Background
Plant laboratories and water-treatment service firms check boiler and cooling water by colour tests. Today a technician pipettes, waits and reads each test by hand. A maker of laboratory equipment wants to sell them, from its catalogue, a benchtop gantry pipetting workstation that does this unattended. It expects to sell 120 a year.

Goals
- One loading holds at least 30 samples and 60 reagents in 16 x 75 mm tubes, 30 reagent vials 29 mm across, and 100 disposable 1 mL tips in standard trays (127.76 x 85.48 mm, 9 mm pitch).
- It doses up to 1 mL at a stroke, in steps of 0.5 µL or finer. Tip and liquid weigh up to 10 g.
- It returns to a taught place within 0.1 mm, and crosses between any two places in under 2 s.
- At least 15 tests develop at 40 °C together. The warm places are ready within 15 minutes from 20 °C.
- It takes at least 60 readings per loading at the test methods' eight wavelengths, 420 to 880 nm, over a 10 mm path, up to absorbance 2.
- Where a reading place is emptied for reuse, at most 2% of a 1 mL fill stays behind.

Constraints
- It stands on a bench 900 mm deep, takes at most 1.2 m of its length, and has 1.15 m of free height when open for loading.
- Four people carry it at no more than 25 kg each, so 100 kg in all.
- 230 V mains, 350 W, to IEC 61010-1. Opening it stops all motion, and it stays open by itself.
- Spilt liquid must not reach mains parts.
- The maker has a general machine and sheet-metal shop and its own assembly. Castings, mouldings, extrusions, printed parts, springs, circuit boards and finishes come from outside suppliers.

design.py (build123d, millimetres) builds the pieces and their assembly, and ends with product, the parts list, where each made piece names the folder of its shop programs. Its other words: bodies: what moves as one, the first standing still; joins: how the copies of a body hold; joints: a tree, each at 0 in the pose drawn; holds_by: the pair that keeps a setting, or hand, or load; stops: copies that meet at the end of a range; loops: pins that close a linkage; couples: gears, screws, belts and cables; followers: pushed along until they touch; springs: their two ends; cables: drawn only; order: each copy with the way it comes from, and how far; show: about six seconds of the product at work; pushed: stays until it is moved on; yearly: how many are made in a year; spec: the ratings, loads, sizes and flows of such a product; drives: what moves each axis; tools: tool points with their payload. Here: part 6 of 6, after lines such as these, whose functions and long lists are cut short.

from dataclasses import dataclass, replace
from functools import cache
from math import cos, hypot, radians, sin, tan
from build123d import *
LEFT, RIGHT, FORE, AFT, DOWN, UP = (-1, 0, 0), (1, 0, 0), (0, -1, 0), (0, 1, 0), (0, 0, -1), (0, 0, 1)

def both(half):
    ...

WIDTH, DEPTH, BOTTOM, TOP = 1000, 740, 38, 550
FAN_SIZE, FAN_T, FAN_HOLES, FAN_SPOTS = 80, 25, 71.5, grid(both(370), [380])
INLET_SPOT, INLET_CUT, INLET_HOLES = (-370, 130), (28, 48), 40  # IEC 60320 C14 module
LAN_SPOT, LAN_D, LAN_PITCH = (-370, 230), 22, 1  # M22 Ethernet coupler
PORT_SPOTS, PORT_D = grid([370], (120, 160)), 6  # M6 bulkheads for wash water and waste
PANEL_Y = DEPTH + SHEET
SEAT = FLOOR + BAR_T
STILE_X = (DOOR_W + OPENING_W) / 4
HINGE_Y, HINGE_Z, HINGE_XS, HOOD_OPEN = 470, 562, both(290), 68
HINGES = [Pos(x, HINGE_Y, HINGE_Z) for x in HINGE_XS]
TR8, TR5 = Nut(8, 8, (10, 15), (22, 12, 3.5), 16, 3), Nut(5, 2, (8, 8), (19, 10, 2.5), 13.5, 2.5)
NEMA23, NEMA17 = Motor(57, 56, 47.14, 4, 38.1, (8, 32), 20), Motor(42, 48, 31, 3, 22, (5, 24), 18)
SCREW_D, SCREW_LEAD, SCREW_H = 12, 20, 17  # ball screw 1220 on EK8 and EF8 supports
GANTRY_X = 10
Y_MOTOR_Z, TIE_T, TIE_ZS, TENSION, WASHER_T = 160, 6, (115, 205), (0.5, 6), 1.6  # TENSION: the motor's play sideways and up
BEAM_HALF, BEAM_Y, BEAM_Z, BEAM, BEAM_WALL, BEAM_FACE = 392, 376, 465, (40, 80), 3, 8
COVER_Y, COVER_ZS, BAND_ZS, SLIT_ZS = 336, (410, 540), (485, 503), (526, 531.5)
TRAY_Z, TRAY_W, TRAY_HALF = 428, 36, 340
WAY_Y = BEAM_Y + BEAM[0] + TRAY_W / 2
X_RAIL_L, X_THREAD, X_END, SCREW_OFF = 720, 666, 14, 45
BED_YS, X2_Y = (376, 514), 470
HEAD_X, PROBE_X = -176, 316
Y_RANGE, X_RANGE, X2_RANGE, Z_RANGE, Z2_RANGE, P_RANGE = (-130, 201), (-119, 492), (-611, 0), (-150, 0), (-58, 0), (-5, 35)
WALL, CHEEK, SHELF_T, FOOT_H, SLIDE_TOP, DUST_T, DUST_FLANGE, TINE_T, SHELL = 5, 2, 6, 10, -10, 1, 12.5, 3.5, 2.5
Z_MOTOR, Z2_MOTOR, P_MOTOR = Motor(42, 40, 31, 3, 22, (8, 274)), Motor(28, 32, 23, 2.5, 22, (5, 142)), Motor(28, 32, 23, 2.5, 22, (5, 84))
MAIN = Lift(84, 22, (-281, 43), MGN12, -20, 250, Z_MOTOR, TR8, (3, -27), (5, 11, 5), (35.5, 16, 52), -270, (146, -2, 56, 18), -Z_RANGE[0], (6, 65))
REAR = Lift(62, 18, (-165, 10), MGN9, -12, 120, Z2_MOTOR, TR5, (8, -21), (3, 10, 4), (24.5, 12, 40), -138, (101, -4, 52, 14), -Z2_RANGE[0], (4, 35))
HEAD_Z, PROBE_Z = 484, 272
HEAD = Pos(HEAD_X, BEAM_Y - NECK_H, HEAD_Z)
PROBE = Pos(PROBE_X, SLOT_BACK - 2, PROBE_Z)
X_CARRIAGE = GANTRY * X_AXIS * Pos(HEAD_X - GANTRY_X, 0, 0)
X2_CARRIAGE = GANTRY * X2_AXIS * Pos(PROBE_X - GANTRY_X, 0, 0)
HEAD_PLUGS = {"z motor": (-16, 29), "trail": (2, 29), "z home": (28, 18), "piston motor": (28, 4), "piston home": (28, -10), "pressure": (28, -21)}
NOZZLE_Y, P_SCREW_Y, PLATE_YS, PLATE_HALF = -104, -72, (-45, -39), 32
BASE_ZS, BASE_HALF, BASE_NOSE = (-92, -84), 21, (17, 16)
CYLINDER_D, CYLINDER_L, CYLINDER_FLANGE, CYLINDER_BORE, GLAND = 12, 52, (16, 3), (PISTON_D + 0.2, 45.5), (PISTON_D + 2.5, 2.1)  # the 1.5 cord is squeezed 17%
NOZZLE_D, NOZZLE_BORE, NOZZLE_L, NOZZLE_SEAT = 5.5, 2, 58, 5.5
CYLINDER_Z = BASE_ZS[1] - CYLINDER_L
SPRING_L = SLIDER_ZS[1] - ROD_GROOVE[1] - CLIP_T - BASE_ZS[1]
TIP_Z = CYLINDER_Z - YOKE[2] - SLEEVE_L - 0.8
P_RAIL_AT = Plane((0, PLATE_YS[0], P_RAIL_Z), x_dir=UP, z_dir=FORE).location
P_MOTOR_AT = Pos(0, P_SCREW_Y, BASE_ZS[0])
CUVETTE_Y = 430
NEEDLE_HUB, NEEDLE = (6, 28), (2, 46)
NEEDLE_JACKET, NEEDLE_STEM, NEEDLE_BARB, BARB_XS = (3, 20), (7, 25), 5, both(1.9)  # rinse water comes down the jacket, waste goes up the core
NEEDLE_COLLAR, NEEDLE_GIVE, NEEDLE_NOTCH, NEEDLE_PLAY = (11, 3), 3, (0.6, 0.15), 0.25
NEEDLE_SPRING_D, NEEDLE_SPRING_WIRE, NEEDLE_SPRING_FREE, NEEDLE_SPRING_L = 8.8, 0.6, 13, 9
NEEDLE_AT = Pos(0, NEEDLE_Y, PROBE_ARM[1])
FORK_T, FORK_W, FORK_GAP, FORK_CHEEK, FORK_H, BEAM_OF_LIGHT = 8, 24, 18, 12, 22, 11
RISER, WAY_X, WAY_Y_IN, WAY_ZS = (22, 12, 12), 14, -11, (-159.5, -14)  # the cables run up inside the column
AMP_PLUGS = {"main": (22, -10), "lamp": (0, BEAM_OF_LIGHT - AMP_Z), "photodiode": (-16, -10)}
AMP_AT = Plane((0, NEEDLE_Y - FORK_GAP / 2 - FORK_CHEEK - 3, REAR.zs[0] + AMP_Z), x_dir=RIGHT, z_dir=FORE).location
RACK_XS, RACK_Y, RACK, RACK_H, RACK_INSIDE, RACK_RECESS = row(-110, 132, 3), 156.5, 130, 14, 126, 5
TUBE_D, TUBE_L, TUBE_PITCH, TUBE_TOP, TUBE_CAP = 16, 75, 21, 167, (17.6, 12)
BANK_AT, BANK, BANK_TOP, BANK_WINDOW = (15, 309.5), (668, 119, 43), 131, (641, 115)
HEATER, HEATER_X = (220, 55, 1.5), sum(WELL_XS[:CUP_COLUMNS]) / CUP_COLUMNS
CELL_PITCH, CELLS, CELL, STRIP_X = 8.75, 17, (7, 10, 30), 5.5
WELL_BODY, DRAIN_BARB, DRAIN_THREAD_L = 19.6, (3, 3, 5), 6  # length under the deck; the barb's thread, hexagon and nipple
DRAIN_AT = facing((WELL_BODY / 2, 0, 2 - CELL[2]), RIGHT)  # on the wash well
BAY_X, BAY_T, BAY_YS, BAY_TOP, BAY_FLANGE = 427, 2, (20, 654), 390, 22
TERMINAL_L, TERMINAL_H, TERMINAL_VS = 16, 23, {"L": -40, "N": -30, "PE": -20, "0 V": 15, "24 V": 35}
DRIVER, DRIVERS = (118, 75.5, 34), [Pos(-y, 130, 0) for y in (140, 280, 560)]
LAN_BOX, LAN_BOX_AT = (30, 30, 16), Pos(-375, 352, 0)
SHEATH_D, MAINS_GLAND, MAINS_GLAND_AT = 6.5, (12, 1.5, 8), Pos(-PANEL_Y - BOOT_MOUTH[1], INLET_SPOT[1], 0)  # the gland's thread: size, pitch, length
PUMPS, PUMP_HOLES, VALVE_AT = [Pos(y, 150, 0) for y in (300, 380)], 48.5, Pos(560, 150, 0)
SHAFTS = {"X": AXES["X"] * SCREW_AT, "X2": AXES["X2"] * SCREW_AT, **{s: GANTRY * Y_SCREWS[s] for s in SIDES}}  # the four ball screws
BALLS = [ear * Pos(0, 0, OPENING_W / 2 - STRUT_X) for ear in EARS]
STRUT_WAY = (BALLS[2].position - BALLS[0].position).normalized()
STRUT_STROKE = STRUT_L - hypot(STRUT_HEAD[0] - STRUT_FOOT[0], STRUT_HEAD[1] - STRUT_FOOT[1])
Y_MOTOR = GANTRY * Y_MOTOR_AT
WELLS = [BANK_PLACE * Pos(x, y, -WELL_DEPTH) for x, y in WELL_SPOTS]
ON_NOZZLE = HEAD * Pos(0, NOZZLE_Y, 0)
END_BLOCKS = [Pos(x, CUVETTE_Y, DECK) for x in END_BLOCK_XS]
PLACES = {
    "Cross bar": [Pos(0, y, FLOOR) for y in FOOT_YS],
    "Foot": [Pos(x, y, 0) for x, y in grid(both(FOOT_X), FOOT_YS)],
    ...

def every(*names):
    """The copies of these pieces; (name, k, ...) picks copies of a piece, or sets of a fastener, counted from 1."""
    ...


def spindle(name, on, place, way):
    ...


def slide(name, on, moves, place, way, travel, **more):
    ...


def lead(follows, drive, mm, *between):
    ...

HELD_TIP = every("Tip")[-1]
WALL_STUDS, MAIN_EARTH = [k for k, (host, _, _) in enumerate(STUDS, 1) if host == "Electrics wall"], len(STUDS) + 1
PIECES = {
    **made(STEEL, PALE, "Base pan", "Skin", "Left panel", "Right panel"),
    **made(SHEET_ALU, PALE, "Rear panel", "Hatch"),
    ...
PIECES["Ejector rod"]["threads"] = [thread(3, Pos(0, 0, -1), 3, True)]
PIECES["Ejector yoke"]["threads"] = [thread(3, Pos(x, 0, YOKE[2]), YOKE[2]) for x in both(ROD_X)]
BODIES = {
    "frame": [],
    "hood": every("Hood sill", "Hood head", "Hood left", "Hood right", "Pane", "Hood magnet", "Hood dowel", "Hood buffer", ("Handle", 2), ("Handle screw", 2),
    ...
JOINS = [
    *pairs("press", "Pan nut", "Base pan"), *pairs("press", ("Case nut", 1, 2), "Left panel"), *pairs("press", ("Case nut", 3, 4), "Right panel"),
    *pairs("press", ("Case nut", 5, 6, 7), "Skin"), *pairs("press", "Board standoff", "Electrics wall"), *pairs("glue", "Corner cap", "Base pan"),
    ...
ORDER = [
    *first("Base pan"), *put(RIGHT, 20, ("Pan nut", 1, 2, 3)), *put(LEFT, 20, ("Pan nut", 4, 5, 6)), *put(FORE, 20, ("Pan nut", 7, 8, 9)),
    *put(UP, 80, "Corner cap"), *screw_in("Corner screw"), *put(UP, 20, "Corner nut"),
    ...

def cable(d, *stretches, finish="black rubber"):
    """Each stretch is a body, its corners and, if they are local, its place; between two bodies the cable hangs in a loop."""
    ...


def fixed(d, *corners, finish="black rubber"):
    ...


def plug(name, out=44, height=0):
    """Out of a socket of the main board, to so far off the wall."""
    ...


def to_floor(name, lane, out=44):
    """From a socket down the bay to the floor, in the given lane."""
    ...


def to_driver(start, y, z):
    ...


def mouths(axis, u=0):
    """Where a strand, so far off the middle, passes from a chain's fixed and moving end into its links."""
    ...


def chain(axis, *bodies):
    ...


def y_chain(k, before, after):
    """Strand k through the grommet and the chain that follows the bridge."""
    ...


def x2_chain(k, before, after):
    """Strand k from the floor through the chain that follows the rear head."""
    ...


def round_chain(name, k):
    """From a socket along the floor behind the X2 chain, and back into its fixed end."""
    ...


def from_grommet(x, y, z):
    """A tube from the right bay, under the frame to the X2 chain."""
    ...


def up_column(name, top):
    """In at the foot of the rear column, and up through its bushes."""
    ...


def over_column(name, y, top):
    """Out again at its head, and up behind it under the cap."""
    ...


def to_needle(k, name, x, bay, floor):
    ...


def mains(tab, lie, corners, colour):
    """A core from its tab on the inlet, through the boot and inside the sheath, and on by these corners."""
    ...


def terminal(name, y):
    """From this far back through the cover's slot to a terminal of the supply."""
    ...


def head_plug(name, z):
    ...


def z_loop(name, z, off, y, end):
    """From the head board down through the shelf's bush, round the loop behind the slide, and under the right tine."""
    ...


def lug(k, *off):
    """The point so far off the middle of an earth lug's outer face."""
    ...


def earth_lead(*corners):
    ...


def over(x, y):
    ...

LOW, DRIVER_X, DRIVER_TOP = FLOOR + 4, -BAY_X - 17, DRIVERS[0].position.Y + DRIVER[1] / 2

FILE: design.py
Y_LANES, X2_LANES = (-5, -1.5, 4), (-5.6, -2.5, -0.4, 2, 5.2)  # across a chain
SHOWN_CELL = STRIP_X + CELL_PITCH / 2
TERMINAL_X = -BAY_X - BAY_T - TERMINAL_H
AMP_PLUG_Z = AMP_AT.position.Z + AMP_PLUGS["main"][1]
SHEATH = [*((x, -MAINS_GLAND_AT.position.X, INLET_SPOT[1]) for x in (-394, TERMINAL_X)), (TERMINAL_X, 673, 228)]
WAY_Z, ARM_Z = TRAY_Z + 16, HEAD_Z + MAIN.zs[1] + DUST_T + 1.4
LAN_AT = (-LAN_BOX_AT.position.X, LAN_BOX_AT.position.Y)
TUBING, EARTHING = "#e8e8e0 plastic", "#9ac020 plastic"

# Mains: C14 inlet with switch, 4 A fuse and filter -> sheathed cable 3 x 0.75, clamped in its gland -> 24 V 14.6 A supply.
#   The inlet's tabs lie under a boot and a screwed cover, the supply's terminals under another, and the bay opens only at its screwed hatch.
#   The earth core goes to its own screw on the electrics wall. Five studs on that wall, one for each lead, earth the pan, the welded case,
#   the left hatch, the rear panel and the supply; the right hatch is earthed from the case.
# 24 V, 10 A fuse, main board: heater 4.2 A (Q1), and the two rails below.
# 24 V, 2 A fuse: hood switches, home sensors, head logic, the 5 V converter.
# 24 V drives, behind relays K1 and K2 in series, each with its coil through a hood switch of its own, and a soft start (Q2) that spares
#   their contacts the inrush. The controller reads both switches and what follows each contact, and starts nothing if one has stuck.
#   There is no stop button; opening the hood cuts every drive, and the axes are homed again afterwards. On this rail hang
#   three closed-loop drivers of 5 A (Y 2.8 A, X and X2 1.7 A; motor and encoder share a cable), and behind a 3 A fuse the Z2 driver
#   on the main board (0.7 A) and, over the trailing cable, the Z (1.2 A) and piston (0.7 A) drivers on the head board.
#   Behind a 1 A fuse it also feeds the two pumps (0.2 A each), the valve (0.1 A) and the two fans (0.1 A each), so they stop with the hood.
#   No brakes: the motors' detent and the nuts' drag hold the lifts; Z's Tr8x8 does not lock itself, and is so held about five times over.
# Home sensors: Y, X, X2 and Z2 to the main board; Z, piston and the pipette's pressure sensor to the head board.
CABLES = [
    chain("Y", "frame", "bridge"), chain("X", "bridge", "head"), chain("X2", "frame", "rear head"),
    fixed(SHEATH_D, *SHEATH, finish="grey plastic"),
    mains(3.5, (1.45, 0), [(TERMINAL_X, 668, 250), *terminal("L", 668)], "brown plastic"),
    mains(0, (-0.7, -1.25), [(TERMINAL_X, 672, 250), *terminal("N", 672)], "blue plastic"),
    mains(-3.5, (-0.7, 1.25), [(TERMINAL_X, 678, 250), (TERMINAL_X, 678, 305.5), lug(MAIN_EARTH, 0, 0, 5.5)], EARTHING),
    earth_lead(lug(7, 0, 0, -5.5), (-449.5, 640, 115.5), (-449.5, 670, 90), lug(1, -5.5, 0, 0)),
    earth_lead(lug(8, 0, 5.5, 0), (-466, 645.5, 143), (-482, 690, 174.5), lug(3, 0, 0, -5.5)),
    earth_lead(lug(9, 0, -5.5, 0), (-484, 634.5, 165), (-484, 634.5, 135), (-488, 612, 135), (-488, 600, 214.5), lug(5, 0, 0, -5.5)),
    earth_lead(lug(10, 0, 5.5, 0), (-440, 645.5, 187), (-440, 695, 223.5), (-400, 695, 223.5), (-400, 724, 200.5), lug(2, 0, 0, 5.5)),
    earth_lead(lug(11, 0, 5.5, 0), (-470, 645.5, 209), (-470, 662, 280), *terminal("PE", 662)),
    earth_lead(lug(4, 0, 0, 5.5), (484, 690, 185.5), (488, 660, 150), (488, 620, 150), (488, 600, 214.5), lug(6, 0, 0, -5.5)),
    *(fixed(3, *terminal(name, 666)[::-1], (-471, *terminal(name, 666)[0][1:]), *((x, y, z + dz) for x, y, z in plug("supply", height=11)[::-1]), finish=colour)
      for name, dz, colour in (("24 V", 2.5, "red plastic"), ("0 V", -2.5, "black plastic"))),
    *(fixed(4, *plug("drives", 48), *to_driver(plug("drives", 48)[1], -d.position.X - 35, 222)) for d in DRIVERS),
    *(fixed(3.5, *plug(f"{axis} driver", 54), *to_driver(plug(f"{axis} driver", 54)[1], -d.position.X - 10, 214)) for axis, d in zip(("x", "x2", "y"), DRIVERS)),
    fixed(5, (DRIVER_X, 595, DRIVER_TOP), (DRIVER_X, 595, 195), (-477, 595, 195), (-477, 595, LOW + 2), (-60, 595, LOW + 2), (-60, 595, Y_MOTOR_Z), (GANTRY_X - NEMA23.size / 2, 595, Y_MOTOR_Z)),
    fixed(5, (DRIVER_X, 315, DRIVER_TOP), (DRIVER_X, 315, 195), (DRIVER_X, X2_Y - SCREW_OFF, 195), (DRIVER_X, X2_Y - SCREW_OFF, SEAT + SCREW_H + NEMA17.size / 2)),
    cable(5, *y_chain(2, lambda y, z: [(DRIVER_X, 175, DRIVER_TOP), (DRIVER_X, 175, z), (-455, y, z)], lambda x, z: [(x, 445, z), (x, 445, 449), (x, BEAM_Y - SCREW_H + NEMA17.size / 2, 449)])),
    cable(2.5, *y_chain(1, lambda y, z: [*plug("x home", 60), (-487, y, z)], lambda x, z: [
        (x, WAY_Y + 4, z), (x, WAY_Y + 4, WAY_Z + 3), (-378, WAY_Y + 4, WAY_Z + 3), (-378, WAY_Y + 4, 514), (-378, BEAM_Y - 4, 514), (-378, BEAM_Y - 4, 481), (-370, BEAM_Y - 4, 481)])),
    # trailing cable to the head
    cable(2.5, *y_chain(0, lambda y, z: [*plug("head", 64), (-491, y, z)], lambda x, z: [
        (x, WAY_Y, z), (x, WAY_Y, WAY_Z - 3), (-360, WAY_Y, WAY_Z - 3), (-320, WAY_Y, TRAY_Z + 3), (-35, WAY_Y, TRAY_Z + 3), (-10, *mouths("X")[0][1:]), mouths("X")[0]]),
          ("head", [mouths("X")[1], (HEAD_X - 24, *mouths("X")[1][1:]), (HEAD_X - 24, WAY_Y - 25, ARM_Z), (HEAD_X, WAY_Y - 50, ARM_Z), (HEAD_X, COVER_Y - 2, ARM_Z),
                    (HEAD_X, COVER_Y - 12, ARM_Z + 3.5), *(tuple((HEAD * Pos(c)).position) for c in head_plug("trail", ARM_Z + 3.5 - HEAD_Z)[::-1])])),
    cable(3, ("head", [*head_plug("z motor", 38), (HEAD_PLUGS["z motor"][0] + 8, MAIN.screw[1] - Z_MOTOR.size / 2, 38)], HEAD)),
    cable(1.5, ("head", [*head_plug("z home", 24), (27.5, -13, 24), (27.5, -13, -3), (10, -8, -3), (-38, -7, -4), (-38, -26, -4), (-33, -26, -4)], HEAD)),
    cable(2.5, *z_loop("piston motor", 28, (1.2, -1.4), -14.5, lambda z: [(37, -52, z), (26, P_SCREW_Y, z - 14), (26, P_SCREW_Y, -116), (P_MOTOR.size / 2, P_SCREW_Y, -116)])),
    cable(1.5, *z_loop("piston home", 32, (1, 1.7), -11.5, lambda z: [(37, -46, z), (34, -49, z)])),
    cable(1.5, *z_loop("pressure", 36, (-1.5, -1.3), -17, lambda z: [(37, -56, z), (30, -92, -100), (8.5, -92, -108), (8.5, NOZZLE_Y - 9, -108), (2, NOZZLE_Y - 9, -121)])),
    cable(3.5, *x2_chain(0, round_chain("photometer", 0), [(34.5, 14, -160), (34.5, -28, -160), (AMP_PLUGS["main"][0], -44, AMP_PLUG_Z), (AMP_PLUGS["main"][0], AMP_AT.position.Y, AMP_PLUG_Z)])),
    cable(2.5, *x2_chain(1, round_chain("z2 motor", 1), [*over_column("motor", 10, 28), (WAY_X, REAR.screw[1] + Z2_MOTOR.size / 2, 28)])),
    cable(1.5, *x2_chain(2, round_chain("z2 home", 2), [*up_column("home", -24), (5, -6.5, -3), (-14, -6.5, -3), (-24, -17, -3)])),
    *(cable(0.5, ("rear head", [(p.position.X, AMP_AT.position.Y + y, REAR.zs[0] + BEAM_OF_LIGHT + p.position.Y) for y in (2.5, 0)], PROBE)) for p in PolarLocations(2.92, 10)),
    *(cable(0.8, ("rear head", [(u, -34, -154), (u, -30, -154), (-16, -30, u - 155), (-16, -36, u - 168), (-16, AMP_AT.position.Y, u - 168)], PROBE)) for u in both(1.27)),
    fixed(2.5, *to_floor("y home", 204), (-400, 204, LOW), (-400, 204, 230), (-364, 204, 230), (-364, 220, 230)),
    fixed(2.5, *to_floor("x2 home", 480), (-400, 480, LOW), (-400, 480, 68), (-376, 480, 68), (-376, 463, 62), (-370, 457, 61)),
    fixed(5, *to_floor("heater", BANK_AT[1]), (-325, BANK_AT[1], LOW), (-325, BANK_AT[1], 84.5), (BANK_AT[0] + HEATER_X - HEATER[0] / 2, BANK_AT[1], 84.5)),
    fixed(3, *to_floor("light", 78), (400, 78, LOW), (400, 78, 92.5), (400, 15, 92.5)),
    *(fixed(2.5, *to_floor(f"{side} hood", lane, out), *((x, y, z) for y, z in ((lane, LOW), (lane, 75), (9, 75), (14, 150), (27, 160), (27, 177), (15.2, 177.2))))
      for side, lane, out, x in (("left", 64, 44, -STILE_X), ("right", 70, 50, STILE_X))),
    *(fixed(3, *to_floor(f"pump {k}", lane), (x, lane, LOW), (x, lane, 110), (x, p.position.X, 110), (x, p.position.X, 136)) for k, lane, x, p in ((1, 227, 394, PUMPS[0]), (2, 237, 400, PUMPS[1]))),
    fixed(3, *to_floor("valve", 574), (461, 574, LOW), (461, 574, 105), (461, 560, 125), (461, 560, 140.5)),
    fixed(2.5, *plug("fan 1"), (-471, 261, 372), (-471, 698, 372), (-408.5, 698, 372), (-408.5, DEPTH - FAN_T, 372)),
    fixed(2.5, *plug("fan 2", 48), (-475, 271, 366), (-475, 704, 366), (290, 704, 366), (290, 727, 366), (330, 727, 366)),
    fixed(3, *plug("lan", 52), (-479, *LAN_AT), (-BAY_X - LAN_BOX[2], *LAN_AT)),
    fixed(5, (-437, LAN_AT[0], LAN_AT[1] - LAN_BOX[1] / 2), (-437, LAN_AT[0], 290), (-485, LAN_AT[0], 290), (-485, 470, LAN_SPOT[1]), (-485, 695, LAN_SPOT[1]),
          (LAN_SPOT[0], 695, LAN_SPOT[1]), (LAN_SPOT[0], PANEL_Y - 30, LAN_SPOT[1]), finish="grey plastic"),
    # Rinse: port -> pump 1 -> the needle's jacket. Waste: the needle's core or the wash well's drain -> valve -> pump 2 -> port.
    # The two share no tube, and pump 2 draws whenever pump 1 runs, so neither a cell nor the well runs over.
    *(fixed(3, (x, PANEL_Y - 16, z), (x, 700, z), (475, 700, z), (475, p.position.X - 6, z), (475, p.position.X - 6, 100), (445, p.position.X - 6, 100), (445, p.position.X - 6, 132), finish=TUBING)
      for (x, z), p in zip(PORT_SPOTS, PUMPS)),
    to_needle(3, "rinse", BARB_XS[1], [(445, 306, 168), (445, 306, 200), (457, 541, 200), (457, 541, 103)], from_grommet(401, 541, 103)),
    to_needle(4, "waste", BARB_XS[0], [(435, 560, 140), (435, 560, 124), (451, 545, 124), (451, 545, 97)], from_grommet(396, 545, 97)),
    fixed(3, tuple((END_BLOCKS[1] * DRAIN_AT * Pos(0, 0, sum(DRAIN_BARB[1:]))).position), (340, CUVETTE_Y, 112), (353, CUVETTE_Y, 103), (392, CUVETTE_Y, 103),
          (392, 549, 103), (445, 549, 103), (445, 592, 103), (435, 592, 150), (435, 573, 150), finish=TUBING),
    fixed(3, (435, 547, 150), (435, 532, 150), (435, 532, 190), (445, 386, 190), (445, 386, 168), finish=TUBING),
]

product = {
    "name": "IChem D3 benchtop gantry pipetting workstation",
    "yearly": 120,
    "pieces": PIECES,
    "bodies": BODIES,
    "joins": JOINS,
    "joints": [
        slide("y", "frame", "bridge", PLACES["Y block"][0], AFT, Y_RANGE),
        slide("x", "bridge", "head", X_CARRIAGE, RIGHT, X_RANGE),
        slide("z", "head", "pipette", HEAD * MAIN.rail_at, UP, Z_RANGE),
        slide("piston", "pipette", "piston", HEAD * P_RAIL_AT, UP, P_RANGE),
        slide("ejector", "pipette", "ejector", ON_NOZZLE * Pos(0, 0, CYLINDER_Z), UP, (P_RANGE[0], 0)),
        slide("tip", "pipette", "tip", ON_NOZZLE * Pos(0, 0, TIP_Z), DOWN, (0, 15), comes_out=True, holds_by=[HELD_TIP, "Tip seal-1"]),
        # the heads share the room behind y = 51, as on any two-arm deck; the controller lets one in only while the other is 80 or more away in x
        slide("x2", "frame", "rear head", X2_CARRIAGE, RIGHT, X2_RANGE),
        slide("z2", "rear head", "probe", PROBE * REAR.rail_at, UP, Z2_RANGE),
        slide("needle", "probe", "needle", PROBE * NEEDLE_AT, UP, (0, NEEDLE_GIVE)),
        spindle("left y screw", "frame", SHAFTS[-1], AFT),
        spindle("right y screw", "frame", SHAFTS[1], AFT),
        spindle("y motor", "frame", Y_MOTOR, AFT),
        spindle("x screw", "bridge", SHAFTS["X"], RIGHT),
        spindle("x2 screw", "frame", SHAFTS["X2"], RIGHT),
        spindle("z screw", "head", HEAD * MAIN.motor_at, UP),
        spindle("z2 screw", "rear head", PROBE * REAR.motor_at, UP),
        spindle("piston screw", "pipette", HEAD * P_MOTOR_AT, UP),
        {**spindle("hood", "frame", HINGES[0], RIGHT), "range": (0, HOOD_OPEN), "holds_by": ["Strut tube-1", "Strut rod-1"]},
        *(joint for side, ball in zip(("left", "right"), BALLS) for joint in (
            spindle(f"{side} strut tube", "frame", ball, RIGHT),
            slide(f"{side} strut rod", f"{side} strut tube", f"{side} strut rod", ball, STRUT_WAY, (-STRUT_STROKE - 1, 0)))),
    ],
    "loops": [{"between": [f"{side} strut rod", "hood"], "at": tuple(ball.position), "axis": RIGHT} for side, ball in zip(("left", "right"), BALLS[2:])],
    "stops": [
        {"joint": "hood", "at": 0, "between": ["Strut rod-1", "Strut tube-1"]}, {"joint": "hood", "at": HOOD_OPEN, "between": ["Hood buffer-1", "Surround sill-1"]},
        *({"joint": axis.lower(), "at": at, "between": [f"{name} slide-1", pin]} for k, axis, name, travel in ((1, "Z", "Head", Z_RANGE), (2, "Z2", "Probe", Z2_RANGE))
          for at, pin in zip(travel, (f"{axis} stop pin-1", f"Top stop pin-{k}"))),
        {"joint": "piston", "at": P_RANGE[1], "between": ["Piston slider-1", "Piston stop pin-1"]},
        {"joint": "needle", "at": 0, "between": ["Needle clip-1", "Probe arm-1"]}, {"joint": "needle", "at": NEEDLE_GIVE, "between": ["Needle-1", "Probe arm-1"]},
    ],
    "couples": [
        lead("left y screw", "y", SCREW_LEAD, "Y ball screw-1", "Ball nut-3"),
        {"follows": "y motor", "drive": "left y screw", "between": ["Motor pulley-1", "Screw pulley-1"], "belt": "Y belt-1"},
        {"follows": "right y screw", "drive": "y motor", "between": ["Screw pulley-2", "Motor pulley-1"], "belt": "Y belt-2"},
        lead("x screw", "x", SCREW_LEAD, "X ball screw-1", "Ball nut-1"),
        lead("x2 screw", "x2", SCREW_LEAD, "X ball screw-2", "Ball nut-2"),
        lead("z screw", "z", TR8.lead, "Z screw-1", "Z nut-1"),
        lead("z2 screw", "z2", TR5.lead, "Z2 screw-1", "Z2 nut-1"),
        lead("piston screw", "piston", TR5.lead, "Piston lead screw-1", "Piston nut-1"),
    ],
    "followers": [{"joint": "ejector", "between": ["Ejector rod-1", "Piston slider-1"], "toward": 1}, {"joint": "tip", "between": [HELD_TIP, "Ejector sleeve-1"], "pushed": True},
                  {"joint": "needle", "between": every("Needle", "Wash well", "Cuvette strip"), "toward": -1}],
    "springs": [*({"copy": f"Ejector spring-{k}", "from": ["pipette", tuple(p.position)], "to": ["ejector", tuple((p * Pos(0, 0, SPRING_L)).position)]}
                  for k, p in enumerate(PLACES["Ejector spring"], 1)),
                {"copy": "Needle spring-1", "from": ["needle", tuple((PROBE * NEEDLE_AT).position)], "to": ["probe", tuple((PROBE * NEEDLE_AT * Pos(0, 0, NEEDLE_SPRING_L)).position)]}],
    # rated: half the holding torque x 2 pi / lead x efficiency (ball screws 0.9, Tr8x8 0.55, Tr5x2 0.4); peak: from four fifths of the holding torque
    "drives": [
        {"joint": "y", "by": ["Y stator-1", "Y rotor-1"], "rated": 160, "peak": 250, "speed": 300},
        {"joint": "x", "by": ["X stator-1", "X rotor-1"], "rated": 70, "peak": 110, "speed": 500},
        {"joint": "z", "by": ["Z stator-1", "Z screw-1"], "rated": 85, "peak": 135, "speed": 120},
        {"joint": "piston", "by": ["Piston stator-1", "Piston lead screw-1"], "rated": 40, "peak": 60, "speed": 20},
        {"joint": "x2", "by": ["X stator-2", "X rotor-2"], "rated": 70, "peak": 110, "speed": 500},
        {"joint": "z2", "by": ["Z2 stator-1", "Z2 screw-1"], "rated": 40, "peak": 60, "speed": 30},
    ],
    "tools": [{"on": "Nozzle-1", "at": tuple((ON_NOZZLE * Pos(0, 0, CYLINDER_Z - NOZZLE_L)).position), "payload_kg": 0.01},
              {"on": "Needle-1", "at": tuple((PROBE * NEEDLE_AT * Pos(0, 0, -NEEDLE_HUB[1] - NEEDLE[1])).position), "payload_kg": 0.005}],
    "cables": CABLES,
    "order": ORDER,
    # The drives run only under the shut hood; the operator takes the tubes' caps and the vials' lids off before a run.
    # A sample goes to a warm cup, where its colour develops, and from there to a cuvette, which is read and then emptied.
    "show": [{"move": move, "seconds": seconds} for move, seconds in (
        ({"hood": HOOD_OPEN}, 0.6), (over(RACK_XS[0] + TUBE_PITCH / 2, RACK_Y - TUBE_PITCH / 2), 0.4), ({"z": -90}, 0.3), ({"piston": 30}, 0.3), ({"z": 0}, 0.3),
        (over(*tuple(WELLS[9].position)[:2]), 0.4), ({"z": -100}, 0.3), ({"piston": 0}, 0.3), ({"piston": 30}, 0.3), ({"z": 0}, 0.3),
        (over(SHOWN_CELL, CUVETTE_Y), 0.5), ({"z": -80}, 0.3), ({"piston": 0}, 0.3), ({"z": 0}, 0.3), ({"x": 0, "y": 0}, 0.5),
        ({"x2": SHOWN_CELL - PROBE_X}, 0.7), ({"z2": Z2_RANGE[0]}, 0.3), ({"z2": 0}, 0.3), ({"hood": 0}, 0.6))],
    "spec": {
        "grams": 90000,
        "volts": 230, "watts": 350, "hot": {"Heater-1": 45},
        # the pipette's air, from under the piston to the nozzle's mouth; water and waste run in the tubes among the cables
        "flows": [{"of": "air", "bar": 0.1, "bore": NOZZLE_BORE,
                   **{end: tuple((ON_NOZZLE * Pos(0, 0, z)).position) for end, z in (("in", BASE_ZS[1] - CYLINDER_BORE[1] + 2), ("out", CYLINDER_Z - NOZZLE_L + 2))}}],
    },
}
